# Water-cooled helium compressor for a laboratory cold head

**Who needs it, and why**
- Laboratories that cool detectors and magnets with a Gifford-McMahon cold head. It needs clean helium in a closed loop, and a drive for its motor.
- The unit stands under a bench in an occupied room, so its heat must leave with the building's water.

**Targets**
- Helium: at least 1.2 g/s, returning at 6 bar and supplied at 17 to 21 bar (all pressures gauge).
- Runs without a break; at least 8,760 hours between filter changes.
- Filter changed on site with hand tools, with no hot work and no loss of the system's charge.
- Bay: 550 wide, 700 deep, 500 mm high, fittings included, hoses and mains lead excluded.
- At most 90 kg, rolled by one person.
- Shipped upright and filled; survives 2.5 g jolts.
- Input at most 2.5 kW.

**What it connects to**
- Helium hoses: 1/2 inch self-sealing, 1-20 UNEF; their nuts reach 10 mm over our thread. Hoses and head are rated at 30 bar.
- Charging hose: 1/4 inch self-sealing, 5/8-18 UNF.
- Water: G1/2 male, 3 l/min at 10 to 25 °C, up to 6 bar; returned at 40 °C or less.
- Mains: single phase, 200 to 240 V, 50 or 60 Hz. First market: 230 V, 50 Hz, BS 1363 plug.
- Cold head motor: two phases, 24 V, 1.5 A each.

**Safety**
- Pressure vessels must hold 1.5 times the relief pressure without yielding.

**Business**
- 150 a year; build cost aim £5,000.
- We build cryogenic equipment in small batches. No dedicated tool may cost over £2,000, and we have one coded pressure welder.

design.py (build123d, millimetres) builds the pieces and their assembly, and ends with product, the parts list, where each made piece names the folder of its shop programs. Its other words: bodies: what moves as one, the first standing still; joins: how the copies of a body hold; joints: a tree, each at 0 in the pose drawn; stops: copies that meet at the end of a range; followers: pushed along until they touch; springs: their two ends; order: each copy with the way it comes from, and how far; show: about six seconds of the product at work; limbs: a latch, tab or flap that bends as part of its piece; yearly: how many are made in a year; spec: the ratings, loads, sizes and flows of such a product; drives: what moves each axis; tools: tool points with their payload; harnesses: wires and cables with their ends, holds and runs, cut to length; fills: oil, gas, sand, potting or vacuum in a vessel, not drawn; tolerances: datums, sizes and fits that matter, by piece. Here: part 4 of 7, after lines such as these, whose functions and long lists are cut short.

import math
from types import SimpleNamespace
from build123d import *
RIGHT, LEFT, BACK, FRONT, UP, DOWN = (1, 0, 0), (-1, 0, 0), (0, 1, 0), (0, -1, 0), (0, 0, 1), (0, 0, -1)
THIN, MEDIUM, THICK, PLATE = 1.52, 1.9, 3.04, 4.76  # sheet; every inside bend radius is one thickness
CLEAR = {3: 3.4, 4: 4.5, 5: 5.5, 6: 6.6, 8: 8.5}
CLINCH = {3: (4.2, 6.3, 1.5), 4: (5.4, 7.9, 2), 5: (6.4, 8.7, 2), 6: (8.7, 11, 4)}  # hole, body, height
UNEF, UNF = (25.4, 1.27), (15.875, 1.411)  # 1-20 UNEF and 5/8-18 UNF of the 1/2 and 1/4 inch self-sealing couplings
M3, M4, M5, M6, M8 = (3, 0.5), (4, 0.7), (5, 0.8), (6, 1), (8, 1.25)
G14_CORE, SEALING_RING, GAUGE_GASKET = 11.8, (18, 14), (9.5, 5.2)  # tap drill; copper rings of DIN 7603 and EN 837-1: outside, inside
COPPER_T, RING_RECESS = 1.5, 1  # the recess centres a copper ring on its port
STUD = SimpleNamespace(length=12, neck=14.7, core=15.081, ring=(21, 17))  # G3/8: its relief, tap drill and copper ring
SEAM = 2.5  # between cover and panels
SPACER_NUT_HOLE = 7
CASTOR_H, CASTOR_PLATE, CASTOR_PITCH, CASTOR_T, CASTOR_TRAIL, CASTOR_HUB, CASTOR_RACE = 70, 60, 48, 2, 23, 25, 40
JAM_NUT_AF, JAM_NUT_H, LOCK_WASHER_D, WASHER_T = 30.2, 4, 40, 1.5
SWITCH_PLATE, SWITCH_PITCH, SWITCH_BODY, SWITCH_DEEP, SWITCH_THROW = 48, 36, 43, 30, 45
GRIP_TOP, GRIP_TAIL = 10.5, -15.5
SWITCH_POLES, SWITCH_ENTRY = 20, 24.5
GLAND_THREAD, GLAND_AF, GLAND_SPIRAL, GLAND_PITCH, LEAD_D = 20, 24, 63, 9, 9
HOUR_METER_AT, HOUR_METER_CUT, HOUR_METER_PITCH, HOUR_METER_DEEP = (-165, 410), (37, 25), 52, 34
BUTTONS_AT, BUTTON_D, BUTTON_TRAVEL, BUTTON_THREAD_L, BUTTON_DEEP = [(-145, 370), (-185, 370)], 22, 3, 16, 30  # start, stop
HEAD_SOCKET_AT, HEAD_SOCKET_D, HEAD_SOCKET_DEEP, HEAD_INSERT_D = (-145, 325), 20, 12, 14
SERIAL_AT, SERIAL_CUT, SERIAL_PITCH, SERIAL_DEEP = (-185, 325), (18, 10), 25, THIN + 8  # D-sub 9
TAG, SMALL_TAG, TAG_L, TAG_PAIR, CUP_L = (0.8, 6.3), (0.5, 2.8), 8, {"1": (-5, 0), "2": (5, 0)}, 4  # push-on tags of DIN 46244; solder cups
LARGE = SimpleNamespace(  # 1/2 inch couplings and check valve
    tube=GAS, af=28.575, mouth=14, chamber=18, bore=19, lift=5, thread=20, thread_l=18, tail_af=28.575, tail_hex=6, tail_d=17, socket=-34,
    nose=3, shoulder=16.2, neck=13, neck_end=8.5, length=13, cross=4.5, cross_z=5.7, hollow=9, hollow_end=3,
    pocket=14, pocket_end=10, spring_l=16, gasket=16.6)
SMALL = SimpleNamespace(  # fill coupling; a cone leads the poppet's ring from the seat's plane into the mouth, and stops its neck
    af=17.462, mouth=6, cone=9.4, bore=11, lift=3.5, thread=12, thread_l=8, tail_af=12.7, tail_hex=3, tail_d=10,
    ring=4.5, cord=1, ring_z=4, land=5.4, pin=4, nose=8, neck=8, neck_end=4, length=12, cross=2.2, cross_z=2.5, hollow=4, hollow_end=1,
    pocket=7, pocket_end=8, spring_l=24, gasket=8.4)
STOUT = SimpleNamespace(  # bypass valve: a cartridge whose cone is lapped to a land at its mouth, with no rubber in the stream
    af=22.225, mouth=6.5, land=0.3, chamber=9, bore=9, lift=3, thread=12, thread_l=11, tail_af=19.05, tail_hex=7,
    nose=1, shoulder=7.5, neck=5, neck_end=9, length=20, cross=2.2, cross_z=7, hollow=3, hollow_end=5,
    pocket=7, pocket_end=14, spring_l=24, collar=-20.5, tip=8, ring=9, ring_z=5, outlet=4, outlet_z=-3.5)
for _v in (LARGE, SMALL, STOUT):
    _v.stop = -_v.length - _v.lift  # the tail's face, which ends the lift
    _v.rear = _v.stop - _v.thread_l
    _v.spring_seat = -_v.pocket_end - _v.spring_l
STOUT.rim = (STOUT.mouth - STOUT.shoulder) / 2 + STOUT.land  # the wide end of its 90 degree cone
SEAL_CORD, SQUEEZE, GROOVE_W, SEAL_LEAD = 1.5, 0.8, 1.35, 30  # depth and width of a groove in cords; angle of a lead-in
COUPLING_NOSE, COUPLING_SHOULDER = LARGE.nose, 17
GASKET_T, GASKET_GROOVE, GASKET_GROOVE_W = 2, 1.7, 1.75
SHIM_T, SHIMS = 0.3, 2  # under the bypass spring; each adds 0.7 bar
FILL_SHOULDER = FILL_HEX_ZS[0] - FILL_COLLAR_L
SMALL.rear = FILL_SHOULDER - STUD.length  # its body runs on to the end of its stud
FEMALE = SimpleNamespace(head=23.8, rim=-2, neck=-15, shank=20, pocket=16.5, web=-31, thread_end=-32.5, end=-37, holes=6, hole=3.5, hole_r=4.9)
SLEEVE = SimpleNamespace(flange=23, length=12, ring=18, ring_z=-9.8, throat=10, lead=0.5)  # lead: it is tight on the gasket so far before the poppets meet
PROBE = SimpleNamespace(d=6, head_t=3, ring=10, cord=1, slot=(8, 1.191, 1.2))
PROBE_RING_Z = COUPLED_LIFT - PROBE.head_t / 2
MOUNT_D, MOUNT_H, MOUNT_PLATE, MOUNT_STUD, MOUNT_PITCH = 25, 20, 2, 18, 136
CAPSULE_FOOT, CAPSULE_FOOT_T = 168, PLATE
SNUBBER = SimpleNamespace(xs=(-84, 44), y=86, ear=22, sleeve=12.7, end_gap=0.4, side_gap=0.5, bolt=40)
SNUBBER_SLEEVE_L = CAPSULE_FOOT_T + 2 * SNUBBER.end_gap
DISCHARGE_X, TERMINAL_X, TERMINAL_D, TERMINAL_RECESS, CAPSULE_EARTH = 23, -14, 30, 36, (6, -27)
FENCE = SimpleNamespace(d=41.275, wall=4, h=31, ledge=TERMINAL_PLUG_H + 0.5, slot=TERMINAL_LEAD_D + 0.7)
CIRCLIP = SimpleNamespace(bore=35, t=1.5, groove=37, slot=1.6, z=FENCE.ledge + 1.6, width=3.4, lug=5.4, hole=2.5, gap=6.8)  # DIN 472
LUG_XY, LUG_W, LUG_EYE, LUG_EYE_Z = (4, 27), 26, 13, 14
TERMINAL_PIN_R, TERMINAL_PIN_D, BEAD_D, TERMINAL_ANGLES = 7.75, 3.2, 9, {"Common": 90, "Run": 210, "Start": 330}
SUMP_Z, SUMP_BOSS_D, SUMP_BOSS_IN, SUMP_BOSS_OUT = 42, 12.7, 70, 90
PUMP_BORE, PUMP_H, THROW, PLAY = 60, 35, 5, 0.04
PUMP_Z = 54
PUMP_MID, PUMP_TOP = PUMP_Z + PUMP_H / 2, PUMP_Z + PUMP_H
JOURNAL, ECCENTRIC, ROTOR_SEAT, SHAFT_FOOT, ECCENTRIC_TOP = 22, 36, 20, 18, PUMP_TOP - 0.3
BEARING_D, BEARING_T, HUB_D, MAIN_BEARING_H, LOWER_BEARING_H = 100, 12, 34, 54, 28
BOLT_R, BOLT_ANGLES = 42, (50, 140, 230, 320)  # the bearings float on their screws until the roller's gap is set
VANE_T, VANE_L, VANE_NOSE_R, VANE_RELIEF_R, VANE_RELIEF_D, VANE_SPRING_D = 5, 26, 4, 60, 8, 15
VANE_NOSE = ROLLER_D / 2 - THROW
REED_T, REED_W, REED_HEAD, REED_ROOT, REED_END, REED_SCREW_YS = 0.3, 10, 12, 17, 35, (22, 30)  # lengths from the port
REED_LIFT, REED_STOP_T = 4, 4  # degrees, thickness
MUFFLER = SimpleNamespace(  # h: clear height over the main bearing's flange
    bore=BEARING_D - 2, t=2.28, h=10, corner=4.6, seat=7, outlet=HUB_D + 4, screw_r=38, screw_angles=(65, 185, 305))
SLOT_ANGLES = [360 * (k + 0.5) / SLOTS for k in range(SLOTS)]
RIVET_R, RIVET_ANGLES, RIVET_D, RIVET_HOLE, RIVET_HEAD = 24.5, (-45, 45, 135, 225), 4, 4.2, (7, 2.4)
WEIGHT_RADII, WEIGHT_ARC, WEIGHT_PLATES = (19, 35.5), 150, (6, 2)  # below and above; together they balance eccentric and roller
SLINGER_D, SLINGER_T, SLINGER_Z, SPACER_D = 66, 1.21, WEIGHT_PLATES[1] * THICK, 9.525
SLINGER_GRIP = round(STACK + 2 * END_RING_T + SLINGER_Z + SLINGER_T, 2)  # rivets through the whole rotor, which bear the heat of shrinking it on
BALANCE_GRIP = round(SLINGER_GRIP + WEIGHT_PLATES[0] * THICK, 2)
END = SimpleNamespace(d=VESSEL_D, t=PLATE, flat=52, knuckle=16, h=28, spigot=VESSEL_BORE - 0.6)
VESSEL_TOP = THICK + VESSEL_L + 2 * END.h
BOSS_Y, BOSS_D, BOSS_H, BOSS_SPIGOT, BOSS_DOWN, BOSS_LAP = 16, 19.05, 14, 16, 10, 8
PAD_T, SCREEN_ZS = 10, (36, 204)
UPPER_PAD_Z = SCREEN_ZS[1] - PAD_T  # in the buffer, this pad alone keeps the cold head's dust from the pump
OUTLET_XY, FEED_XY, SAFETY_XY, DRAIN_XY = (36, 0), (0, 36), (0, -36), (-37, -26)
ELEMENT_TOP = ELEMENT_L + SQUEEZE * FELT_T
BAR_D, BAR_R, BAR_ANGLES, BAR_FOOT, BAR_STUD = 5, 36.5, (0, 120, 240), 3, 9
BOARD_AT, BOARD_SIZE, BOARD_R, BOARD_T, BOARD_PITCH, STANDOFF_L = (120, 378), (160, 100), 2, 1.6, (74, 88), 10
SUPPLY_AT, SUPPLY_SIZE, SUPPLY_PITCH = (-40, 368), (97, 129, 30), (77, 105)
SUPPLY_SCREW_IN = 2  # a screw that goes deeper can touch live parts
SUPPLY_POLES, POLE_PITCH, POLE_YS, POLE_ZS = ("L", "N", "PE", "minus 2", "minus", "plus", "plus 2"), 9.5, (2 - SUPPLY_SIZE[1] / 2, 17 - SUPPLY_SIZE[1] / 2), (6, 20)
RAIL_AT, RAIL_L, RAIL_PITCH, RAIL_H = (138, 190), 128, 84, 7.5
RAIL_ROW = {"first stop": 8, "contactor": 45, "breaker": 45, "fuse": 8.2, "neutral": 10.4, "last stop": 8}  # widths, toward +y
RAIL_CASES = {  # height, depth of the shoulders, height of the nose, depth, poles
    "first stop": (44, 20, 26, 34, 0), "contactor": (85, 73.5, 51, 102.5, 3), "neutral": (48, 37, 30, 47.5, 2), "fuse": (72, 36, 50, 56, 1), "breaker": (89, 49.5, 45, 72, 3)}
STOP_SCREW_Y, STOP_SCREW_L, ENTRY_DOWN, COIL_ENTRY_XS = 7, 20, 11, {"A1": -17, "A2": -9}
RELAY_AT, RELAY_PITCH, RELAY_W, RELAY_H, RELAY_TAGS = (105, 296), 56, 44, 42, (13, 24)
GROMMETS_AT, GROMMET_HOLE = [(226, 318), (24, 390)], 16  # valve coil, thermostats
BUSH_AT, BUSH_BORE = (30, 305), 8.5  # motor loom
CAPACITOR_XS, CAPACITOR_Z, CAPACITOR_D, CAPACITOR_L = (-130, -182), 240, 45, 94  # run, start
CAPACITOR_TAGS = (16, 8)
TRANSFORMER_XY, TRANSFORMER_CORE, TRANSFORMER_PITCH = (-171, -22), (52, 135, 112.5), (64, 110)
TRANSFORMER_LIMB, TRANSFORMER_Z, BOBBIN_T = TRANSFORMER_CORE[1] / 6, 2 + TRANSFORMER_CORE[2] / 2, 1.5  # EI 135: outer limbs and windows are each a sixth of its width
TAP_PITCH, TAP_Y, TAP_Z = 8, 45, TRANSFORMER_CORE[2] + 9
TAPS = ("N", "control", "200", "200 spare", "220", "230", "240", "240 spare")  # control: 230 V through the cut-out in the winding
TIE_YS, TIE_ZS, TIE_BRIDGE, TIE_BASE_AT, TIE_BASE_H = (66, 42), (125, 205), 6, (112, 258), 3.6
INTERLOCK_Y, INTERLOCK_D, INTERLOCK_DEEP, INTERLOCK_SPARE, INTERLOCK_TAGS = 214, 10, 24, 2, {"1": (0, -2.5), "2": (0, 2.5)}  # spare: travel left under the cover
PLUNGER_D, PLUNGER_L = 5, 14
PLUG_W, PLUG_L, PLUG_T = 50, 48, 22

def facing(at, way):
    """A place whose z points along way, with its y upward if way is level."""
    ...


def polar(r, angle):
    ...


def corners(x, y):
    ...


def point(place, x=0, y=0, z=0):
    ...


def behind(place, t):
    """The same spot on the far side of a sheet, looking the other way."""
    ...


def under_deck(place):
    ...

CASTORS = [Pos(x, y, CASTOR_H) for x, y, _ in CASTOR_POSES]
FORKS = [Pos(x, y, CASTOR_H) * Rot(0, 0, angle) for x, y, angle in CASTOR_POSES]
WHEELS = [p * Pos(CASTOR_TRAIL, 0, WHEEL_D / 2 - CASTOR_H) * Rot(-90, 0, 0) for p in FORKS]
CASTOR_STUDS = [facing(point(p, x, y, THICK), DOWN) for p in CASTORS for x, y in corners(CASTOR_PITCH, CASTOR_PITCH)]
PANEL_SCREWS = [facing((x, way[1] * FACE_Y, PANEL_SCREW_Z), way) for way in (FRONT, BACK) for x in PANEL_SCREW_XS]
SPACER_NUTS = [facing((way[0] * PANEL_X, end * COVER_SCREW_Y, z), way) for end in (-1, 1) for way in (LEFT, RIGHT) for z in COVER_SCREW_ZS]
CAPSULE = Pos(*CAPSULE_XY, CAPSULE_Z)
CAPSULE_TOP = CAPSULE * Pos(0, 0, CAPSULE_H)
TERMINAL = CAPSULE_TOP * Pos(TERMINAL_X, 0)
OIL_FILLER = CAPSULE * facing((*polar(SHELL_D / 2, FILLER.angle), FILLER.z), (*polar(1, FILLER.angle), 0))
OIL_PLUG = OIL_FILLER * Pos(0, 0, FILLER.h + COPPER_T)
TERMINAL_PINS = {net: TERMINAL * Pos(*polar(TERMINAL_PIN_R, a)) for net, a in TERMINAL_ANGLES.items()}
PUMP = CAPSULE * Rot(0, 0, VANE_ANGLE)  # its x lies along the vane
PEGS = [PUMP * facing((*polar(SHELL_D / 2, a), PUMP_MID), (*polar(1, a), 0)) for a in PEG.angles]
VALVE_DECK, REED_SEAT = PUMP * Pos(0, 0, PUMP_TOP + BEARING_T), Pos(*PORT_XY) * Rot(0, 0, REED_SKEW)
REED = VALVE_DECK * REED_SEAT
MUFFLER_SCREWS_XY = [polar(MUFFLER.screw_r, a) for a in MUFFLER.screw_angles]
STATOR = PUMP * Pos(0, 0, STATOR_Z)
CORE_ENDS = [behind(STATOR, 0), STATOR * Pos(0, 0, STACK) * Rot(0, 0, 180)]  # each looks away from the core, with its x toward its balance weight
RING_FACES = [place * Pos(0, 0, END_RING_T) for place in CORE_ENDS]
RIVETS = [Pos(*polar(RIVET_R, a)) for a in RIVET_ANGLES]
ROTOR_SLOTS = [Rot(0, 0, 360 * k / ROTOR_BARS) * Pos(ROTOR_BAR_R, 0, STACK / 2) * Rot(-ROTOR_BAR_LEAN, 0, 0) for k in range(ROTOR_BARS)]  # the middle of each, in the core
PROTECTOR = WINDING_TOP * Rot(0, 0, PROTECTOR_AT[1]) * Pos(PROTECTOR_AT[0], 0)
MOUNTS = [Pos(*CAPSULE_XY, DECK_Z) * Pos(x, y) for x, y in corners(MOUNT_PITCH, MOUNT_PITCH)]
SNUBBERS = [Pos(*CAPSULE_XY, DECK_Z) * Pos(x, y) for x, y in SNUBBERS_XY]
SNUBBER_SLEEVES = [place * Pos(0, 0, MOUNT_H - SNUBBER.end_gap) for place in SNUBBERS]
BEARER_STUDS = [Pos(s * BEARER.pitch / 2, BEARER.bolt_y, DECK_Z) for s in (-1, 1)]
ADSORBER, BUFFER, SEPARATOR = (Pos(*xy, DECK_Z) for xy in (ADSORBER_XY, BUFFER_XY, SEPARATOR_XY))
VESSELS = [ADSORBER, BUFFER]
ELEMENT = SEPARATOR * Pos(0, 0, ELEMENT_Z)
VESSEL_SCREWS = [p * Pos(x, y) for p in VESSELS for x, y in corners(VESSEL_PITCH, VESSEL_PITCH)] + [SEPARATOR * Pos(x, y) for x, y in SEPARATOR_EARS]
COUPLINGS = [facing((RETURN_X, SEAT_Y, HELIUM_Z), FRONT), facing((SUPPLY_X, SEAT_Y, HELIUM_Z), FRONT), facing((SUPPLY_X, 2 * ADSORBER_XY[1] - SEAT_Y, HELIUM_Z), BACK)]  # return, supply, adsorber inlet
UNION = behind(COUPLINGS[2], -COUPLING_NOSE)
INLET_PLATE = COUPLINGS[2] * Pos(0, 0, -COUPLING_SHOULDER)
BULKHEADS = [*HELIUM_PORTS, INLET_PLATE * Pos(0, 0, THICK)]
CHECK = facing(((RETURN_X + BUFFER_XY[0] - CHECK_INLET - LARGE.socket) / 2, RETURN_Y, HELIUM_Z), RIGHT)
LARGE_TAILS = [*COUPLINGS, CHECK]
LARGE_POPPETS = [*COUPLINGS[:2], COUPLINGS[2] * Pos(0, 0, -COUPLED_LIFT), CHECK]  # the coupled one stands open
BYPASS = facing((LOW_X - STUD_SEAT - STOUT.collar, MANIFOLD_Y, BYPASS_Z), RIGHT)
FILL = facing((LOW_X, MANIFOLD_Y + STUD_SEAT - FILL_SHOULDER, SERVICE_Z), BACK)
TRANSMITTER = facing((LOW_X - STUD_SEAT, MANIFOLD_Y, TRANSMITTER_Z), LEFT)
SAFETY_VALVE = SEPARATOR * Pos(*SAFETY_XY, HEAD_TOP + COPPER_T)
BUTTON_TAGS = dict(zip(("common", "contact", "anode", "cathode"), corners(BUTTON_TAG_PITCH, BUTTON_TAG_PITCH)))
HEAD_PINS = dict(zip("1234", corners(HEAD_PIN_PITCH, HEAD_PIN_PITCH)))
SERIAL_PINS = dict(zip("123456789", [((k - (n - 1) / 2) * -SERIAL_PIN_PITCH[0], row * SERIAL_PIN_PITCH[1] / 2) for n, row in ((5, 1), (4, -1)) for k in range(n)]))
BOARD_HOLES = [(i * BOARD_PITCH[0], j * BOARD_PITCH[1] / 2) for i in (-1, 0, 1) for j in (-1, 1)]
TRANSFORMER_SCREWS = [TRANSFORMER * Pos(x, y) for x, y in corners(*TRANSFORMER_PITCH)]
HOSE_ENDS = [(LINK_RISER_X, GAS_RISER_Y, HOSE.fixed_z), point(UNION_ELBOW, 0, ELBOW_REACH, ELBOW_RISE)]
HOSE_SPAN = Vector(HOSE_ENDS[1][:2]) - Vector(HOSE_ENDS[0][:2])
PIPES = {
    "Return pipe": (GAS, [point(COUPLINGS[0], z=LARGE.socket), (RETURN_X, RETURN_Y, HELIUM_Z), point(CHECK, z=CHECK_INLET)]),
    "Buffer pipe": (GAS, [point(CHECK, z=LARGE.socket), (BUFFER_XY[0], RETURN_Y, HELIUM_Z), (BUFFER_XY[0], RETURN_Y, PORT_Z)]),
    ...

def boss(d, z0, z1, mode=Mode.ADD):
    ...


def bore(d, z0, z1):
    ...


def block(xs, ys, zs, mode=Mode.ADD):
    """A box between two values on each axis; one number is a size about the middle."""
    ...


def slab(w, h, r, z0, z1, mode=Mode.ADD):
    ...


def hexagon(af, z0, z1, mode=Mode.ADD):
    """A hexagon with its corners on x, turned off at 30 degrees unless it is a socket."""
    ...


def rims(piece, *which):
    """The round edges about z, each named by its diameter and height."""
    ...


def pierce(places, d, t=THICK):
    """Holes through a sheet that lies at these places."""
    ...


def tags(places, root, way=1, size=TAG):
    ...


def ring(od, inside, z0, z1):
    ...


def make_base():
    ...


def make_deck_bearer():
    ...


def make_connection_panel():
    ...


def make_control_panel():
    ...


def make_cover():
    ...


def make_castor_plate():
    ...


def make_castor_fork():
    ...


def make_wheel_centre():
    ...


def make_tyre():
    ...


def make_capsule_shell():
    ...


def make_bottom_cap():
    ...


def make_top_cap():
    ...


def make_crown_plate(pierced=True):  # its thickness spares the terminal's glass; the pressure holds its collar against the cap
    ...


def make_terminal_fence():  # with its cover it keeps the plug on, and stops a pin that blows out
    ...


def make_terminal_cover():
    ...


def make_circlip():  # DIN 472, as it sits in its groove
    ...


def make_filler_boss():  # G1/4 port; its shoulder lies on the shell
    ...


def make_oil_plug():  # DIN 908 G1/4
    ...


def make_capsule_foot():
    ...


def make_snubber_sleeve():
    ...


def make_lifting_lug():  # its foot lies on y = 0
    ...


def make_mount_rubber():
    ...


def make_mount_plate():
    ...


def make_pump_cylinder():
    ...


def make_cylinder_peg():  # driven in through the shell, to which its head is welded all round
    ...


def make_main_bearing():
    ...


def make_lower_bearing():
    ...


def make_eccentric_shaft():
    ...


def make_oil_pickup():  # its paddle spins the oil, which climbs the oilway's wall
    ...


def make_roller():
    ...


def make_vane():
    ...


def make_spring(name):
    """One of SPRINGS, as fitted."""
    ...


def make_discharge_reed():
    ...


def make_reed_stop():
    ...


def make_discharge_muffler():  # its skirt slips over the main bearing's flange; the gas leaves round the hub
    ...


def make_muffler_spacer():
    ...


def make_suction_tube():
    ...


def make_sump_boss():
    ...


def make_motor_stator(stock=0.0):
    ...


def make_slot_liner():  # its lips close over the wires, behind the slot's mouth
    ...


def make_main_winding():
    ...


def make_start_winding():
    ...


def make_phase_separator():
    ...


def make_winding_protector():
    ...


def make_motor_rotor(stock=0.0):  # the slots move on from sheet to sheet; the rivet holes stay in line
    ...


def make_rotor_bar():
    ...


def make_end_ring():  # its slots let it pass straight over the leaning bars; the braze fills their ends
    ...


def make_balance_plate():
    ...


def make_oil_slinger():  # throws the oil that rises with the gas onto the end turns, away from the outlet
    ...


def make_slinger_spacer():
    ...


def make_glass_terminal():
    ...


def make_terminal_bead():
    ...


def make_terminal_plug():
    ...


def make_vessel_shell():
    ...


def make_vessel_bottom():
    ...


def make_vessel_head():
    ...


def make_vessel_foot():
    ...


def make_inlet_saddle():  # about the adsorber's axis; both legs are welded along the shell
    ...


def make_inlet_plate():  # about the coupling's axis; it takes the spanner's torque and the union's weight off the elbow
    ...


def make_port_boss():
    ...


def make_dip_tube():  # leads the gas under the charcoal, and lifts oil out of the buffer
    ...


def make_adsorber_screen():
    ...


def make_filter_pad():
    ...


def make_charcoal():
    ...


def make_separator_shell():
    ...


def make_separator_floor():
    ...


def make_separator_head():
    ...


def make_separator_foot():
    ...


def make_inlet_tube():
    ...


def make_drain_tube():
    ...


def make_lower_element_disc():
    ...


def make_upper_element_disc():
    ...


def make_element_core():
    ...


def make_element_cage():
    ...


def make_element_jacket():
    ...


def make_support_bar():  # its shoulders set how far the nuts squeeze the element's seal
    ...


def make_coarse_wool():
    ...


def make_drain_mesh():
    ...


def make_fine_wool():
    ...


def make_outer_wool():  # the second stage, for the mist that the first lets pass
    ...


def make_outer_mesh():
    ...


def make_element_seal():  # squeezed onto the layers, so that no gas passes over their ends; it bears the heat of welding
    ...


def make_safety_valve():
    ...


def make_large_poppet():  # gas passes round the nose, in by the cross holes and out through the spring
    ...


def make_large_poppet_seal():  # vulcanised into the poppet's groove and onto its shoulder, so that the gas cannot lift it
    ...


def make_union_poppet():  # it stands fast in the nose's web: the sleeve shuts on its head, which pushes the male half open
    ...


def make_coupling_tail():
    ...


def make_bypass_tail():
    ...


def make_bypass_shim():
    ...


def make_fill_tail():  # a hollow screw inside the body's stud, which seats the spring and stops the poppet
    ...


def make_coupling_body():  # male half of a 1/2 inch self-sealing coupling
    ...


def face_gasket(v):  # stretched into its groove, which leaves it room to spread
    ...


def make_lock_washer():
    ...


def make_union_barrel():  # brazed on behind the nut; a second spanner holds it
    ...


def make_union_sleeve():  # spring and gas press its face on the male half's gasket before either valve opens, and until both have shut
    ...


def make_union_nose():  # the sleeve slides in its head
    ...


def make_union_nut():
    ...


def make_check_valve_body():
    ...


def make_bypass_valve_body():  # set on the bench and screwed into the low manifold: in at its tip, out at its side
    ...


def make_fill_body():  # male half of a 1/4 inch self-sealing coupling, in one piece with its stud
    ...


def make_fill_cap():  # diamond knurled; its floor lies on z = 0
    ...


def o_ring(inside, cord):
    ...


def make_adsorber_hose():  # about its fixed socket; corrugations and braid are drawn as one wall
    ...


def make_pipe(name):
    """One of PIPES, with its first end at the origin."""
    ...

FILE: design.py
def make_switch_frame():
    with BuildPart() as frame:
        slab(SWITCH_PLATE, SWITCH_PLATE, 4, 0, 5)
        slab(SWITCH_PLATE - 2.6, SWITCH_PLATE - 2.6, 2.7, 4.2, 5, Mode.SUBTRACT)
        bore(6.2, 0, 5)
        with Locations(*corners(SWITCH_PITCH, SWITCH_PITCH)):  # screws under the legend plate
            boss(4, -10, 0)
    return frame.part


def make_switch_legend():
    with BuildPart() as legend:
        slab(SWITCH_PLATE - 2.6, SWITCH_PLATE - 2.6, 2.7, 4.2, 4.8)
        bore(12, 4, 5)
    return legend.part


def make_switch_knob():
    with BuildPart() as knob:
        boss(28.5, 5, 9)
        fillet(rims(knob, (28.5, 9)), 1.2)
        with BuildSketch(Plane.XY.offset(9)):  # the pointer, above the grip
            Polygon((-5.2, GRIP_TOP), (5.2, GRIP_TOP), (4.4, 12), (0, 13), (-4.4, 12), align=None)
        with BuildSketch(Plane.XY.offset(31)):
            Polygon((-4.8, GRIP_TOP), (4.8, GRIP_TOP), (4.4, 13), (0, 13.6), (-4.4, 13), align=None)
        loft()
        block(0.6, (12.6, 14), (9, 31), Mode.SUBTRACT)
        boss(6, -12, 5)
    return knob.part


def make_switch_grip():
    with BuildPart() as grip:
        for z, half in ((9, 5.5), (32, 5.2)):
            with BuildSketch(Plane.XY.offset(z)):
                with BuildLine():
                    Polyline((half, GRIP_TAIL), (half, GRIP_TOP), (-half, GRIP_TOP), (-half, GRIP_TAIL))
                    ThreePointArc((-half, GRIP_TAIL), (0, GRIP_TAIL - half), (half, GRIP_TAIL))
                make_face()
        loft()
        with Locations((0, -6)):  # its sunk screw
            add(ring(7, 6, 30, 32), mode=Mode.SUBTRACT)
            block(3.6, 0.8, (30.5, 32), Mode.SUBTRACT)
            block(0.8, 3.6, (30.5, 32), Mode.SUBTRACT)
    return grip.part


def make_switch_body():
    with BuildPart() as body:
        slab(SWITCH_BODY, SWITCH_BODY, 3, -THIN - SWITCH_DEEP, -THIN)
        bore(6.2, -12, 0)
        with Locations(*corners(SWITCH_PITCH, SWITCH_PITCH)):
            bore(4, -13, 0)
        with Locations(*corners(SWITCH_POLES, SWITCH_BODY)):  # terminals: in below, out above
            block(7, 6, (-SWITCH_ENTRY - 3.5, 3.5 - SWITCH_ENTRY), Mode.SUBTRACT)
    return body.part


def make_gland_body():
    with BuildPart() as body:
        boss(GLAND_THREAD, -10, 16)
        hexagon(GLAND_AF, 0, 4)
        bore(LEAD_D + 3, -10, 8)
        bore(LEAD_D, 8, 16)  # the claws and seal that grip the lead
    return body.part


def make_gland_spiral():
    start, end, inside = 24, 24 + GLAND_SPIRAL, LEAD_D + 2
    with BuildPart() as turn:
        path = Edge.make_helix(GLAND_PITCH, GLAND_PITCH, 8)
        with BuildSketch(Plane.XZ):
            with Locations((8, 0)):
                Rectangle(10, GLAND_PITCH / 2)
        sweep(path=path, is_frenet=True)
    with BuildPart() as nut:
        with Locations((0, 0, 19)):
            Cone(11.3, 7.5, end + 6 - 19, align=(Align.CENTER, Align.CENTER, Align.MIN), rotation=(0, 0, 45))
        bore(inside, 0, end)
        bore(LEAD_D, end, end + 6)  # the last ring hugs the lead
        for z in range(start, end, GLAND_PITCH):
            with Locations(Pos(0, 0, z) * Rot(0, 0, 20)):
                add(turn.part, mode=Mode.SUBTRACT)
        hexagon(GLAND_AF, 7, 19)
        with PolarLocations(GLAND_AF / 2, 6):  # a grip rib along each corner
            block(4, 2.4, (8, 18))
        bore(GLAND_THREAD, 7, 16)
        bore(inside, 16, 19)
    return nut.part


def plug_pins(mode):  # BS 1363
    with Locations((0, 14)):
        block(4, 8, (PLUG_T / 2, PLUG_T + 22.7), mode)
    with Locations((-11.1, -8.2), (11.1, -8.2)):
        block(6.35, 4, (PLUG_T / 2, PLUG_T + 17.7), mode)


def make_mains_plug():  # BS 1363; the lead leaves toward -y
    with BuildPart() as plug:
        with BuildSketch() as outline:
            Polygon((-PLUG_W / 2 + 7, -PLUG_L / 2), (PLUG_W / 2 - 7, -PLUG_L / 2), (PLUG_W / 2, -6), (PLUG_W / 2, PLUG_L / 2), (-PLUG_W / 2, PLUG_L / 2), (-PLUG_W / 2, -6), align=None)
            fillet(outline.vertices(), 7)
        extrude(amount=PLUG_T)
        fillet(plug.edges().group_by(Axis.Z)[0], 3)
        with BuildSketch(Plane.XY.offset(PLUG_T - 6)):  # seam of cover and base
            Rectangle(2 * PLUG_W, 2 * PLUG_L)
            add(offset(outline.sketch, -0.8, mode=Mode.PRIVATE), mode=Mode.SUBTRACT)
        extrude(amount=0.8, mode=Mode.SUBTRACT)
        with Locations((0, 4)):  # sunk field for its rating
            slab(17, 9, 4.4, 0, 0.5, Mode.SUBTRACT)
        plug_pins(Mode.SUBTRACT)
    return plug.part


def make_plug_pins():
    with BuildPart() as pins:
        plug_pins(Mode.ADD)
        chamfer([e for e in pins.edges() if e.bounding_box().min.Z > PLUG_T + 1], 1.2)
    return pins.part

def make_push_button_body():
    with BuildPart() as body:
        boss(BUTTON_D + 3, 0, 2.2)
        chamfer(rims(body, (BUTTON_D + 3, 2.2)), 1)
        boss(BUTTON_D, -BUTTON_THREAD_L, 0)
        bore(17.2, -3.5 - BUTTON_TRAVEL, 3)
    return body.part


def make_contact_block():
    with BuildPart() as contacts:
        boss(BUTTON_D - 3, -BUTTON_DEEP, -BUTTON_THREAD_L)
        tags(BUTTON_TAGS, -BUTTON_DEEP, -1, SMALL_TAG)
    return contacts.part


def make_push_button():
    with BuildPart() as button:
        boss(17, -3.5, 2.5)
        chamfer(rims(button, (17, 2.5)), 0.3)
    return button.part


def make_hour_meter():
    with BuildPart() as meter:
        slab(HOUR_METER_PITCH + 10, HOUR_METER_CUT[1] + 6, 4, 0, 2)
        slab(HOUR_METER_CUT[0] - 0.6, HOUR_METER_CUT[1] - 0.6, 1.5, -HOUR_METER_DEEP, 4)
        tags(TAG_PAIR, -HOUR_METER_DEEP, -1)
        slab(28, 8, 1, 3, 4, Mode.SUBTRACT)
        pierce([(s * HOUR_METER_PITCH / 2, 0) for s in (-1, 1)], CLEAR[3])
    return meter.part


def head_key(top, mode):
    block(2, (HEAD_INSERT_D / 2 - 1.5, HEAD_INSERT_D / 2 + 1), (-HEAD_SOCKET_DEEP, top), mode)


def make_head_socket():
    with BuildPart() as body:
        boss(HEAD_SOCKET_D + 5, 0, 2)
        boss(HEAD_SOCKET_D, -HEAD_SOCKET_DEEP, 10)
        bore(HEAD_INSERT_D + 3, 2, 10)
        bore(HEAD_INSERT_D, -HEAD_SOCKET_DEEP, 2)
        head_key(2, Mode.ADD)
    return body.part


def make_head_insert():
    with BuildPart() as insert:
        boss(HEAD_INSERT_D, -HEAD_SOCKET_DEEP, 10)
        head_key(10, Mode.SUBTRACT)
        with Locations(*HEAD_PINS.values()):
            bore(1.6, 2, 10)
            boss(2.2, -HEAD_SOCKET_DEEP - CUP_L, -HEAD_SOCKET_DEEP)
    return insert.part


def d_shape(wide, high, mode=Mode.ADD):
    with BuildSketch(Plane.XY.offset(-SERIAL_DEEP)) as outline:
        Trapezoid(wide, high, 80, rotation=180)
        fillet(outline.vertices(), high / 4)
    extrude(outline.sketch, amount=SERIAL_DEEP - THIN + 6, mode=mode)


def make_serial_socket():
    with BuildPart() as body:
        slab(31, 12.5, 1, -THIN - 4, -THIN)
        slab(19, 10.5, 2, -SERIAL_DEEP, -THIN)
        d_shape(16.8, 8)
        d_shape(15.8, 7, Mode.SUBTRACT)
        with Locations((-SERIAL_PITCH / 2, 0), (SERIAL_PITCH / 2, 0)):
            bore(3, -THIN - 4, 0)
    return body.part


def make_serial_insert():
    with BuildPart() as insert:
        d_shape(15.8, 7)
        with Locations(*SERIAL_PINS.values()):
            bore(1.1, 0, 6)
            boss(1.4, -SERIAL_DEEP - CUP_L, -SERIAL_DEEP)
    return insert.part


def make_jack_post():
    with BuildPart() as post:
        hexagon(5, 0, 4.8)
        boss(3, -6, 0)
        bore(2.3, 1, 4.8)
    return post.part


# ---------------------------------------------------------------- electrics

def make_control_board():
    with BuildPart() as board:
        slab(*BOARD_SIZE, BOARD_R, 0, BOARD_T)
        pierce(BOARD_HOLES, 3.2)
    return board.part


def make_power_supply():
    w, l, h = SUPPLY_SIZE
    with BuildPart() as supply:
        block(w, l, (0, h))
        block(w, (-l / 2, POLE_YS[1]), (POLE_ZS[0], h), Mode.SUBTRACT)
        with Locations((0, 8)), GridLocations(8, 30, 10, 3):  # vents
            block(3, 22, (h - 1, h), Mode.SUBTRACT)
        with Locations(*corners(*SUPPLY_PITCH)):
            bore(M3[0], 0, 2 * SUPPLY_SCREW_IN)
    return supply.part


def make_supply_terminals():
    middle = sum(POLE_ZS) / 2
    with BuildPart() as strip:
        block(len(SUPPLY_POLES) * POLE_PITCH + 1.5, POLE_YS, POLE_ZS)
        with GridLocations(POLE_PITCH, 0, len(SUPPLY_POLES), 1):
            block(4, (POLE_YS[0], POLE_YS[0] + 2), (middle - 3, middle + 3), Mode.SUBTRACT)
            with Locations((0, sum(POLE_YS) / 2)):
                bore(7, POLE_ZS[1] - 3, POLE_ZS[1])
    return strip.part


def make_din_rail():  # EN 60715, 35 x 7.5
    with BuildPart() as rail:
        block(RAIL_L, 27, (0, RAIL_H))
        block(RAIL_L, 35, (RAIL_H - 1, RAIL_H))
        block(RAIL_L, 25, (1, RAIL_H), Mode.SUBTRACT)
        pierce([(s * RAIL_PITCH / 2, 0) for s in (-1, 1)], CLEAR[4])
    return rail.part


def rail_device(name):
    """A case whose lips take the rail, with a screw and a wire entry for each pole at both ends."""
    w, (height, shoulder, nose, depth, poles) = RAIL_ROW[name], RAIL_CASES[name]
    with BuildPart() as case:
        block(w, height, (0, shoulder))
        block(w, nose, (0, depth))
        block(w, 32, (0, 5.5), Mode.SUBTRACT)
        block(w, 35.2, (4.3, 5.5), Mode.SUBTRACT)
        if poles:
            with GridLocations(w / poles, height - 9, poles, 2):
                bore(3.6, shoulder - 3, shoulder)
            with GridLocations(w / poles, height, poles, 2):
                block(4, 4, (shoulder - ENTRY_DOWN - 3, shoulder - ENTRY_DOWN + 3), Mode.SUBTRACT)
    return case.part


def make_contactor():
    _, _, nose, depth, _ = RAIL_CASES["contactor"]
    with BuildPart() as contactor:
        add(rail_device("contactor"))
        with Locations(*[(x, nose / 2) for x in COIL_ENTRY_XS.values()]):
            block(4, 4, (depth - ENTRY_DOWN - 3, depth - ENTRY_DOWN + 3), Mode.SUBTRACT)
            with Locations((0, -4.5)):
                bore(3.6, depth - 3, depth)
    return contactor.part


def make_circuit_breaker():
    face = RAIL_CASES["breaker"][3]
    with BuildPart() as breaker:
        add(rail_device("breaker"))
        with Locations((0, -9)), GridLocations(20, 0, 2, 1):  # on and off
            block(16, 14, (face, face + 6))
        with Locations((-11, 11)):  # current setting
            boss(11, face, face + 1)
    return breaker.part


def make_fuse_terminal():
    return rail_device("fuse")


def make_neutral_terminal():
    return rail_device("neutral")


def make_end_stop():
    with BuildPart() as stop:
        add(rail_device("first stop"))
        with Locations((0, STOP_SCREW_Y)):  # its screw bears on the rail's floor
            bore(4, 0, 2 * STOP_SCREW_L)
    return stop.part


def make_start_relay():
    with BuildPart() as relay:
        slab(RELAY_PITCH + 10, 20, 3, 0, 1)
        slab(RELAY_W, 40, 3, 1, RELAY_H)
        pierce([(s * RELAY_PITCH / 2, 0) for s in (-1, 1)], CLEAR[4])
        with GridLocations(*RELAY_TAGS, 3, 2):
            block(6.3, 0.8, (RELAY_H, RELAY_H + TAG_L))
    return relay.part


def make_capacitor():
    with BuildPart() as case:
        boss(CAPACITOR_D, 0, CAPACITOR_L)
        fillet(case.edges().filter_by(GeomType.CIRCLE), 1)
        boss(8, -10, 0)
        with GridLocations(*CAPACITOR_TAGS, 2, 2):  # two tags a pole
            block(6.3, 0.8, (CAPACITOR_L, CAPACITOR_L + TAG_L))
    return case.part


def make_transformer():
    stack, wide, high = TRANSFORMER_CORE
    with BuildPart() as core:
        block(stack, wide, (2, 2 + high))
        slab(TRANSFORMER_PITCH[0] + 16, wide, 3, 0, 2)
        pierce(corners(*TRANSFORMER_PITCH), CLEAR[6])
        with Locations((0, 0, TRANSFORMER_Z)), GridLocations(0, 3 * TRANSFORMER_LIMB, 1, 2):
            block(stack, TRANSFORMER_LIMB, 3 * TRANSFORMER_LIMB, Mode.SUBTRACT)
    return core.part


def round_limb(build, h, mode=Mode.ADD):
    """A layer so thick and so high round the transformer's middle limb."""
    slab(TRANSFORMER_CORE[0] + 2 * build, 2 * (TRANSFORMER_LIMB + build), build, TRANSFORMER_Z - h / 2, TRANSFORMER_Z + h / 2, mode)


def make_transformer_bobbin():
    window = 3 * TRANSFORMER_LIMB
    with BuildPart() as bobbin:
        round_limb(TRANSFORMER_LIMB - 0.5, window)
        round_limb(TRANSFORMER_LIMB, window - 2 * BOBBIN_T, Mode.SUBTRACT)
        round_limb(BOBBIN_T, window)
        block(TRANSFORMER_CORE[0], 2 * TRANSFORMER_LIMB, (0, TRANSFORMER_CORE[2]), Mode.SUBTRACT)
    return bobbin.part


def make_transformer_terminals():
    high = TRANSFORMER_CORE[2]
    with BuildPart() as strip:
        block(len(TAPS) * TAP_PITCH + 2, (TAP_Y - 20, TAP_Y), (2 + high, 18 + high))
        with Locations((0, TAP_Y - 10)), GridLocations(TAP_PITCH, 0, len(TAPS), 1):
            bore(4.5, 15 + high, 18 + high)
            block(4, (8, 10), (TAP_Z - 3, TAP_Z + 3), Mode.SUBTRACT)
    return strip.part


def make_transformer_winding():
    high = 3 * TRANSFORMER_LIMB - 2 * BOBBIN_T
    with BuildPart() as coil:
        round_limb(TRANSFORMER_LIMB - 3, high)
        round_limb(BOBBIN_T, high, Mode.SUBTRACT)
    return coil.part


def make_grommet():
    with BuildPart() as grommet:
        boss(GROMMET_HOLE + 3.5, -MEDIUM - 2, 2)
        bore(GROMMET_HOLE - 4, -MEDIUM - 2, 2)
        fillet(grommet.edges().filter_by(GeomType.CIRCLE), 0.8)
        add(ring(GROMMET_HOLE + 6, GROMMET_HOLE, -MEDIUM, 0), mode=Mode.SUBTRACT)
    return grommet.part


def make_cover_interlock():
    with BuildPart() as body:
        boss(INTERLOCK_D + 4, 0, 1.2)
        boss(INTERLOCK_D, -MEDIUM, 0)
        boss(INTERLOCK_D - 1, -INTERLOCK_DEEP, 0)
        with Locations((0, 0, -MEDIUM)):  # the barb that springs out behind the sheet
            Cone(INTERLOCK_D / 2 - 0.5, INTERLOCK_D / 2 + 0.5, 5, align=(Align.CENTER, Align.CENTER, Align.MAX))
        bore(PLUNGER_D + 0.2, THIN + SEAM - PLUNGER_L - INTERLOCK_SPARE, 2)
        tags(INTERLOCK_TAGS, -INTERLOCK_DEEP, -1, SMALL_TAG[::-1])
    return body.part


def make_interlock_plunger():  # as the cover holds it down
    with BuildPart() as plunger:
        boss(PLUNGER_D, THIN + SEAM - PLUNGER_L, THIN + SEAM)
        fillet(rims(plunger, (PLUNGER_D, THIN + SEAM)), 1)
    return plunger.part


def make_tie_base():
    with BuildPart() as base:
        slab(13, 13, 1, 0, 1)
        block(5, 8, (1, TIE_BASE_H))
        block(5, 3.4, (1, TIE_BASE_H - 1), Mode.SUBTRACT)
    return base.part


def make_strain_relief():
    with BuildPart() as bush:
        boss(GROMMET_HOLE + 4, 0, 3)
        boss(GROMMET_HOLE, -MEDIUM, 0)
        with Locations((0, 0, -MEDIUM)):  # the barb that springs out behind the sheet
            Cone(GROMMET_HOLE / 2 - 1, GROMMET_HOLE / 2 + 0.7, 6, align=(Align.CENTER, Align.CENTER, Align.MAX))
        bore(BUSH_BORE, -MEDIUM - 6, 3)
        fillet(rims(bush, (BUSH_BORE, 3), (BUSH_BORE, -MEDIUM - 6)), 1)
    return bush.part


# ---------------------------------------------------------------- fasteners

def button_screw(d, length):  # ISO 7380
    head, high, key = {3: (5.7, 1.65, 2), 4: (7.6, 2.2, 2.5), 5: (9.5, 2.75, 3), 6: (10.5, 3.3, 4)}[d]
    with BuildPart() as screw:
        with BuildSketch(Plane.XZ):
            with BuildLine():
                Polyline((0.24 * head, high), (0, high), (0, 0), (head / 2, 0), (head / 2, 0.15 * high))
                RadiusArc((0.24 * head, high), (head / 2, 0.15 * high), 0.7 * head)
            make_face()
        revolve(axis=Axis.Z)
        boss(d, -length, 0)
        chamfer(rims(screw, (d, -length)), 0.1 * d)
        hexagon(key, 0.35 * high, high, Mode.SUBTRACT)
    return screw.part


def cap_screw(d, length):  # ISO 4762
    head, key = {4: (7, 3), 5: (8.5, 4), 6: (10, 5)}[d]
    with BuildPart() as screw:
        boss(head, 0, d)
        boss(d, -length, 0)
        chamfer(rims(screw, (head, d), (d, -length)), 0.1 * d)
        hexagon(key, 0.45 * d, d, Mode.SUBTRACT)
    return screw.part


def hex_bolt(d, length, af, high):  # ISO 4017
    with BuildPart() as bolt:
        hexagon(af, 0, high)
        boss(d, -length, 0)
        chamfer(rims(bolt, (d, -length)), 0.1 * d)
    return bolt.part


def set_screw(d, length):  # ISO 4026
    with BuildPart() as screw:
        boss(d, -length, 0)
        chamfer(rims(screw, (d, -length)), 0.15 * d)
        hexagon(d / 2, -0.6 * d, 0, Mode.SUBTRACT)
    return screw.part


def hex_nut(d, af, high):
    with BuildPart() as nut:
        hexagon(af, 0, high)
        bore(d, 0, high)
    return nut.part


def flange_nut(d):  # DIN 6923
    af, flange = {6: (10, 14.2), 8: (13, 17.9)}[d]
    with BuildPart() as nut:
        hexagon(af, 0, d)
        boss(flange, 0, 1.2)
        bore(d, 0, d)
    return nut.part


def make_earth_nut():  # ISO 7040 M5
    with BuildPart() as nut:
        hexagon(8, 0, 4.7)
        boss(7.5, 0, 6.2)
        fillet(rims(nut, (7.5, 6.2)), 0.6)
        bore(M5[0], 0, 6.2)
    return nut.part


def clinch_nut(d):
    hole, body, high = CLINCH[d]
    with BuildPart() as nut:
        boss(body, 0, high)
        boss(hole, -0.9, 0)
        bore(d, -1, high)
    return nut.part


def make_spacer_nut():  # its head keeps the cover off the panel
    with BuildPart() as nut:
        boss(10, 0, SEAM)
        boss(SPACER_NUT_HOLE, -8, 0)
        bore(5, -8, SEAM)
    return nut.part


def pin(d, length):
    with BuildPart() as piece:
        boss(d, 0, length)
        chamfer(rims(piece, (d, length)), 0.5)
    return piece.part


def rivet(grip):  # as set
    across, high = RIVET_HEAD
    dome = (across ** 2 / 4 + high ** 2) / (2 * high)
    with BuildPart() as piece:
        with Locations((0, 0, high - dome)):
            Sphere(dome)
        split(bisect_by=Plane.XY)
        boss(RIVET_D, -grip / 2, 0)
        mirror(about=Plane.XY.offset(-grip / 2))
    return piece.part


def weld_stud(d):  # ISO 13918 PT
    with BuildPart() as stud:
        add(pin(d, 12))
        boss(d + 1.5, 0, 1)
    return stud.part


def make_weld_tag():
    with BuildPart() as tag:
        boss(8, 0, 1)
        block(*TAG, (1, 1 + TAG_L))
    return tag.part


def laid(name):
    """One of PIPES at its place."""
    return Pos(PIPES[name][1][0]) * make_pipe(name)


def at_all(places, piece, z=0):
    """A copy at each place, z further along the place's own axis."""
    return [place * Pos(0, 0, z) * piece for place in places]


if __name__ == "__main__":
    assembly = Compound(children=[
        Location() * make_base(),  # Base-1
        Location() * make_connection_panel(),  # Connection panel-1
        Location() * make_control_panel(),  # Control panel-1
        Location() * make_cover(),  # Cover-1
        *at_all(PANEL_SCREWS, button_screw(5, 10)),  # Panel screw
        *at_all([behind(p, THIN + THICK) for p in PANEL_SCREWS], clinch_nut(5)),  # Skirt nut
        *at_all(SPACER_NUTS, make_spacer_nut()),  # Spacer nut
        *at_all(SPACER_NUTS, button_screw(5, 10), SEAM + THIN),  # Cover screw
        *at_all([behind(p, THICK) for p in VESSEL_SCREWS + TRANSFORMER_SCREWS], clinch_nut(6)),  # Deck nut
        Location() * make_deck_bearer(),  # Deck bearer-1
        *at_all([behind(p, 0) for p in BEARER_STUDS], pin(6, 16)),  # Bearer stud
        *at_all([under_deck(p) for p in BEARER_STUDS], flange_nut(6)),  # Bearer nut
        *at_all(CASTOR_STUDS, pin(6, 12)),  # Castor stud
        *at_all(CASTOR_STUDS, flange_nut(6), THICK + CASTOR_T),  # Castor nut
        *at_all(CASTORS, make_castor_plate()),  # Castor plate
        *at_all(FORKS, make_castor_fork()),  # Castor fork
        *at_all(WHEELS, make_wheel_centre()),  # Castor wheel
        *at_all(WHEELS, make_tyre()),  # Castor tyre

        *at_all(MOUNTS, make_mount_rubber()),  # Mount rubber
        *at_all([q for p in MOUNTS for q in (behind(p, 0), p * Pos(0, 0, MOUNT_H))], make_mount_plate()),  # Mount plate
        *at_all([under_deck(p) for p in MOUNTS] + [p * Pos(0, 0, MOUNT_H + CAPSULE_FOOT_T) for p in MOUNTS], flange_nut(6)),  # Mount nut
        *at_all([under_deck(p) for p in SNUBBERS], hex_bolt(8, SNUBBER.bolt, 13, 5.3)),  # Snubber bolt
        *at_all(SNUBBERS + [behind(p, 0) for p in SNUBBER_SLEEVES] + [p * Pos(0, 0, SNUBBER_SLEEVE_L) for p in SNUBBER_SLEEVES], flange_nut(8)),  # Snubber nut
        *at_all(SNUBBER_SLEEVES, make_snubber_sleeve()),  # Snubber sleeve
        CAPSULE * make_capsule_foot(),  # Capsule foot-1
        CAPSULE * make_bottom_cap(),  # Bottom cap-1
        CAPSULE * make_capsule_shell(),  # Capsule shell-1
        CAPSULE_TOP * make_top_cap(),  # Top cap-1
        CAPSULE_TOP * make_crown_plate(),  # Crown plate-1
        TERMINAL * make_terminal_fence(),  # Terminal fence-1
        TERMINAL * Pos(0, 0, FENCE.ledge) * make_terminal_cover(),  # Terminal cover-1
        TERMINAL * Pos(0, 0, CIRCLIP.z) * make_circlip(),  # Terminal circlip-1
        TERMINAL * make_glass_terminal(),  # Glass terminal-1
        *at_all(TERMINAL_PINS.values(), make_terminal_bead()),  # Glass terminal bead
        *at_all(TERMINAL_PINS.values(), pin(TERMINAL_PIN_D, 27), -10),  # Glass terminal pin
        TERMINAL * make_terminal_plug(),  # Terminal plug-1
        CAPSULE_TOP * Pos(*CAPSULE_EARTH) * weld_stud(5),  # Capsule earth stud-1
        CAPSULE_TOP * facing((*LUG_XY, 0), BACK) * Pos(0, 0, -PLATE / 2) * make_lifting_lug(),  # Lifting lug-1
        facing(point(CAPSULE, z=PUMP_MID), FRONT) * make_suction_tube(),  # Suction tube-1
        facing(point(CAPSULE, z=SUMP_Z), FRONT) * make_sump_boss(),  # Sump boss-1
        laid("Sump tube"),  # Sump tube-1
        OIL_FILLER * make_filler_boss(),  # Filler boss-1
        OIL_PLUG * make_oil_plug(),  # Oil plug-1
        PUMP * Pos(0, 0, PUMP_Z) * make_pump_cylinder(),  # Pump cylinder-1
        *at_all(PEGS, make_cylinder_peg()),  # Cylinder peg
        PUMP * Pos(0, 0, PUMP_TOP) * make_main_bearing(),  # Main bearing-1
        PUMP * Pos(0, 0, PUMP_Z) * make_lower_bearing(),  # Lower bearing-1
        *at_all([PUMP * facing((*polar(BOLT_R, a), PUMP_MID), way) for way in (DOWN, UP) for a in BOLT_ANGLES], cap_screw(6, 25), PUMP_H / 2 + BEARING_T),  # Pump screw
        PUMP * make_eccentric_shaft(),  # Eccentric shaft-1
        PUMP * Pos(0, 0, SHAFT_FOOT) * make_oil_pickup(),  # Oil pickup-1
        PUMP * Pos(-THROW, 0, PUMP_Z + PLAY / 2) * make_roller(),  # Roller-1
        PUMP * Pos(VANE_NOSE, 0, PUMP_Z + PLAY / 2) * make_vane(),  # Vane-1
        PUMP * facing((VANE_NOSE + VANE_L, 0, PUMP_MID), RIGHT) * make_spring("Vane spring"),  # Vane spring-1
        REED * make_discharge_reed(),  # Discharge reed-1
        REED * Pos(0, 0, REED_T) * make_reed_stop(),  # Reed stop-1
        *at_all([REED * Pos(0, y) for y in REED_SCREW_YS], cap_screw(4, 12), REED_T + REED_STOP_T),  # Reed screw
        VALVE_DECK * make_discharge_muffler(),  # Discharge muffler-1
        *at_all([VALVE_DECK * Pos(*xy) for xy in MUFFLER_SCREWS_XY], make_muffler_spacer()),  # Muffler spacer
        *at_all([VALVE_DECK * Pos(*xy) for xy in MUFFLER_SCREWS_XY], button_screw(4, 20), MUFFLER.h + MUFFLER.t),  # Muffler screw

        STATOR * make_motor_stator(),  # Motor stator-1
        *at_all([STATOR * Rot(0, 0, a) for a in SLOT_ANGLES], make_slot_liner()),  # Slot liner
        STATOR * make_main_winding(),  # Main winding-1
        STATOR * make_start_winding(),  # Start winding-1
        *at_all(CORE_ENDS, make_phase_separator()),  # Phase separator
        PROTECTOR * make_winding_protector(),  # Winding protector-1
        STATOR * make_motor_rotor(),  # Motor rotor-1
        *at_all([STATOR * p for p in ROTOR_SLOTS], make_rotor_bar()),  # Rotor bar
        *at_all(CORE_ENDS, make_end_ring()),  # End ring
        *at_all([face * Pos(0, 0, k * THICK) for face, plates in zip(RING_FACES, WEIGHT_PLATES) for k in range(plates)], make_balance_plate()),  # Balance plate
        *at_all([RING_FACES[1] * p for p in RIVETS[2:]], make_slinger_spacer()),  # Slinger spacer
        RING_FACES[1] * Pos(0, 0, SLINGER_Z) * make_oil_slinger(),  # Oil slinger-1
        *at_all([RING_FACES[1] * p for p in RIVETS[:2]], rivet(SLINGER_GRIP), SLINGER_Z + SLINGER_T),  # Slinger rivet
        *at_all([RING_FACES[1] * p for p in RIVETS[2:]], rivet(BALANCE_GRIP), SLINGER_Z + SLINGER_T),  # Balance rivet

        *at_all(VESSELS, make_vessel_foot()),  # Vessel foot
        *at_all(VESSELS, make_vessel_bottom(), THICK),  # Vessel bottom
        *at_all(VESSELS, make_vessel_shell(), THICK + END.h),  # Vessel shell
        *at_all(VESSELS, make_vessel_head(), VESSEL_TOP),  # Vessel head
        *at_all([p * Pos(0, s * BOSS_Y, VESSEL_TOP) for p in VESSELS for s in (-1, 1)] + [CAPSULE_TOP * Pos(DISCHARGE_X, 0)], make_port_boss()),  # Port boss
        *at_all([p * Pos(0, BOSS_Y) for p in VESSELS], make_dip_tube()),  # Dip tube
        *at_all([p * Pos(0, 0, z) for p, low in zip(VESSELS, (SCREEN_ZS[0], UPPER_PAD_Z - THIN)) for z in (low, SCREEN_ZS[1])], make_adsorber_screen()),  # Adsorber screen
        *at_all([ADSORBER * Pos(0, 0, SCREEN_ZS[0] + THIN)] + [p * Pos(0, 0, UPPER_PAD_Z) for p in VESSELS], make_filter_pad()),  # Filter pad
        ADSORBER * Pos(0, 0, SCREEN_ZS[0] + THIN + PAD_T) * make_charcoal(),  # Charcoal-1
        ADSORBER * make_inlet_saddle(),  # Inlet saddle-1
        INLET_PLATE * make_inlet_plate(),  # Inlet plate-1
        *at_all(VESSEL_SCREWS, ring(12, 6.4, 0, 1.6), THICK),  # Vessel washer
        *at_all(VESSEL_SCREWS, hex_bolt(6, 12, 10, 4), THICK + 1.6),  # Vessel screw

        SEPARATOR * make_separator_foot(),  # Separator foot-1
        SEPARATOR * Pos(0, 0, THICK) * make_separator_floor(),  # Separator floor-1
        SEPARATOR * make_separator_shell(),  # Separator shell-1
        SEPARATOR * Pos(0, 0, VESSEL_TOP) * make_separator_head(),  # Separator head-1
        SEPARATOR * make_inlet_tube(),  # Inlet tube-1
        SEPARATOR * Pos(*DRAIN_XY) * make_drain_tube(),  # Drain tube-1
        ELEMENT * Pos(0, 0, -THIN) * make_lower_element_disc(),  # Lower element disc-1
        ELEMENT * Pos(0, 0, ELEMENT_TOP) * make_upper_element_disc(),  # Upper element disc-1
        ELEMENT * make_element_core(),  # Element core-1
        ELEMENT * make_coarse_wool(),  # Coarse wool-1
        ELEMENT * make_element_cage(),  # Element cage-1
        ELEMENT * make_drain_mesh(),  # Drain mesh-1
        ELEMENT * make_fine_wool(),  # Fine wool-1
        ELEMENT * make_element_jacket(),  # Element jacket-1
        ELEMENT * make_outer_wool(),  # Outer wool-1
        ELEMENT * make_outer_mesh(),  # Outer mesh-1
        ELEMENT * Pos(0, 0, ELEMENT_TOP) * make_element_seal(),  # Element seal-1
        *at_all([ELEMENT * Pos(*polar(BAR_R, a)) for a in BAR_ANGLES], make_support_bar()),  # Support bar

        *at_all([ELEMENT * Pos(*polar(BAR_R, a)) for a in BAR_ANGLES], hex_nut(4, 7, 4.2), ELEMENT_TOP + THIN),  # Element nut
        SAFETY_VALVE * make_safety_valve(),  # Safety valve-1
        *at_all([SAFETY_VALVE, TRANSMITTER, OIL_PLUG], ring(*SEALING_RING, -COPPER_T, 0)),  # Sealing ring
        *at_all([FILL * Pos(0, 0, FILL_SHOULDER - COPPER_T), BYPASS * Pos(0, 0, STOUT.collar)], ring(*STUD.ring, 0, COPPER_T)),  # Large sealing ring

        *at_all(COUPLINGS, make_coupling_body()),  # Coupling body
        *at_all(COUPLINGS, face_gasket(LARGE), COUPLING_NOSE - GASKET_GROOVE),  # Coupling gasket
        *at_all(LARGE_TAILS, make_coupling_tail()),  # Coupling tail
        *at_all([p * Pos(0, 0, LARGE.rear + SQUEEZE * SEAL_CORD / 2) for p in LARGE_TAILS], o_ring(LARGE.thread, SEAL_CORD)),  # Large body seal
        *at_all(LARGE_POPPETS, make_large_poppet()),  # Large poppet
        *at_all(LARGE_POPPETS, make_large_poppet_seal()),  # Large poppet seal
        *at_all(COUPLINGS[:2], make_spring("Coupling spring"), LARGE.spring_seat),  # Coupling spring
        COUPLINGS[2] * Pos(0, 0, LARGE.spring_seat) * make_spring("Union spring"),  # Union spring-1
        *at_all(BULKHEADS, make_lock_washer()),  # Toothed washer
        *at_all([p * Rot(0, 0, 10) for p in BULKHEADS], hex_nut(UNEF[0], JAM_NUT_AF, JAM_NUT_H), WASHER_T),  # Jam nut
        UNION * make_union_barrel(),  # Union barrel-1
        UNION * make_union_nose(),  # Union nose-1
        UNION * make_union_nut(),  # Union nut-1
        UNION * Pos(0, 0, FEMALE.web) * make_spring("Sleeve spring"),  # Sleeve spring-1
        UNION * make_union_sleeve(),  # Union sleeve-1
        UNION * Pos(0, 0, SLEEVE.ring_z) * o_ring(SLEEVE.ring, SEAL_CORD),  # Union sleeve seal-1
        UNION * make_union_poppet(),  # Union poppet-1
        UNION * Pos(0, 0, PROBE_RING_Z) * o_ring(PROBE.ring, PROBE.cord),  # Union poppet seal-1
        Plane(HOSE_ENDS[0], HOSE_SPAN, UP).location * make_adsorber_hose(),  # Adsorber hose-1
        CHECK * make_check_valve_body(),  # Check valve body-1
        CHECK * Pos(0, 0, LARGE.spring_seat) * make_spring("Check spring"),  # Check spring-1
        BYPASS * make_bypass_valve_body(),  # Bypass valve body-1
        BYPASS * make_bypass_tail(),  # Bypass tail-1
        *at_all([BYPASS * Pos(0, 0, k * SHIM_T) for k in range(SHIMS)], make_bypass_shim(), STOUT.spring_seat),  # Bypass shim
        BYPASS * Pos(0, 0, STOUT.spring_seat + SHIMS * SHIM_T) * make_spring("Bypass spring"),  # Bypass spring-1
        FILL * make_fill_body(),  # Fill body-1
        FILL * make_fill_tail(),  # Fill tail-1
        FILL * Pos(0, 0, SMALL.spring_seat) * make_spring("Fill spring"),  # Fill spring-1
        FILL * Pos(0, 0, SMALL.nose - GASKET_GROOVE) * face_gasket(SMALL),  # Fill gasket-1
        FILL * Pos(0, 0, SMALL.nose) * make_fill_cap(),  # Fill cap-1
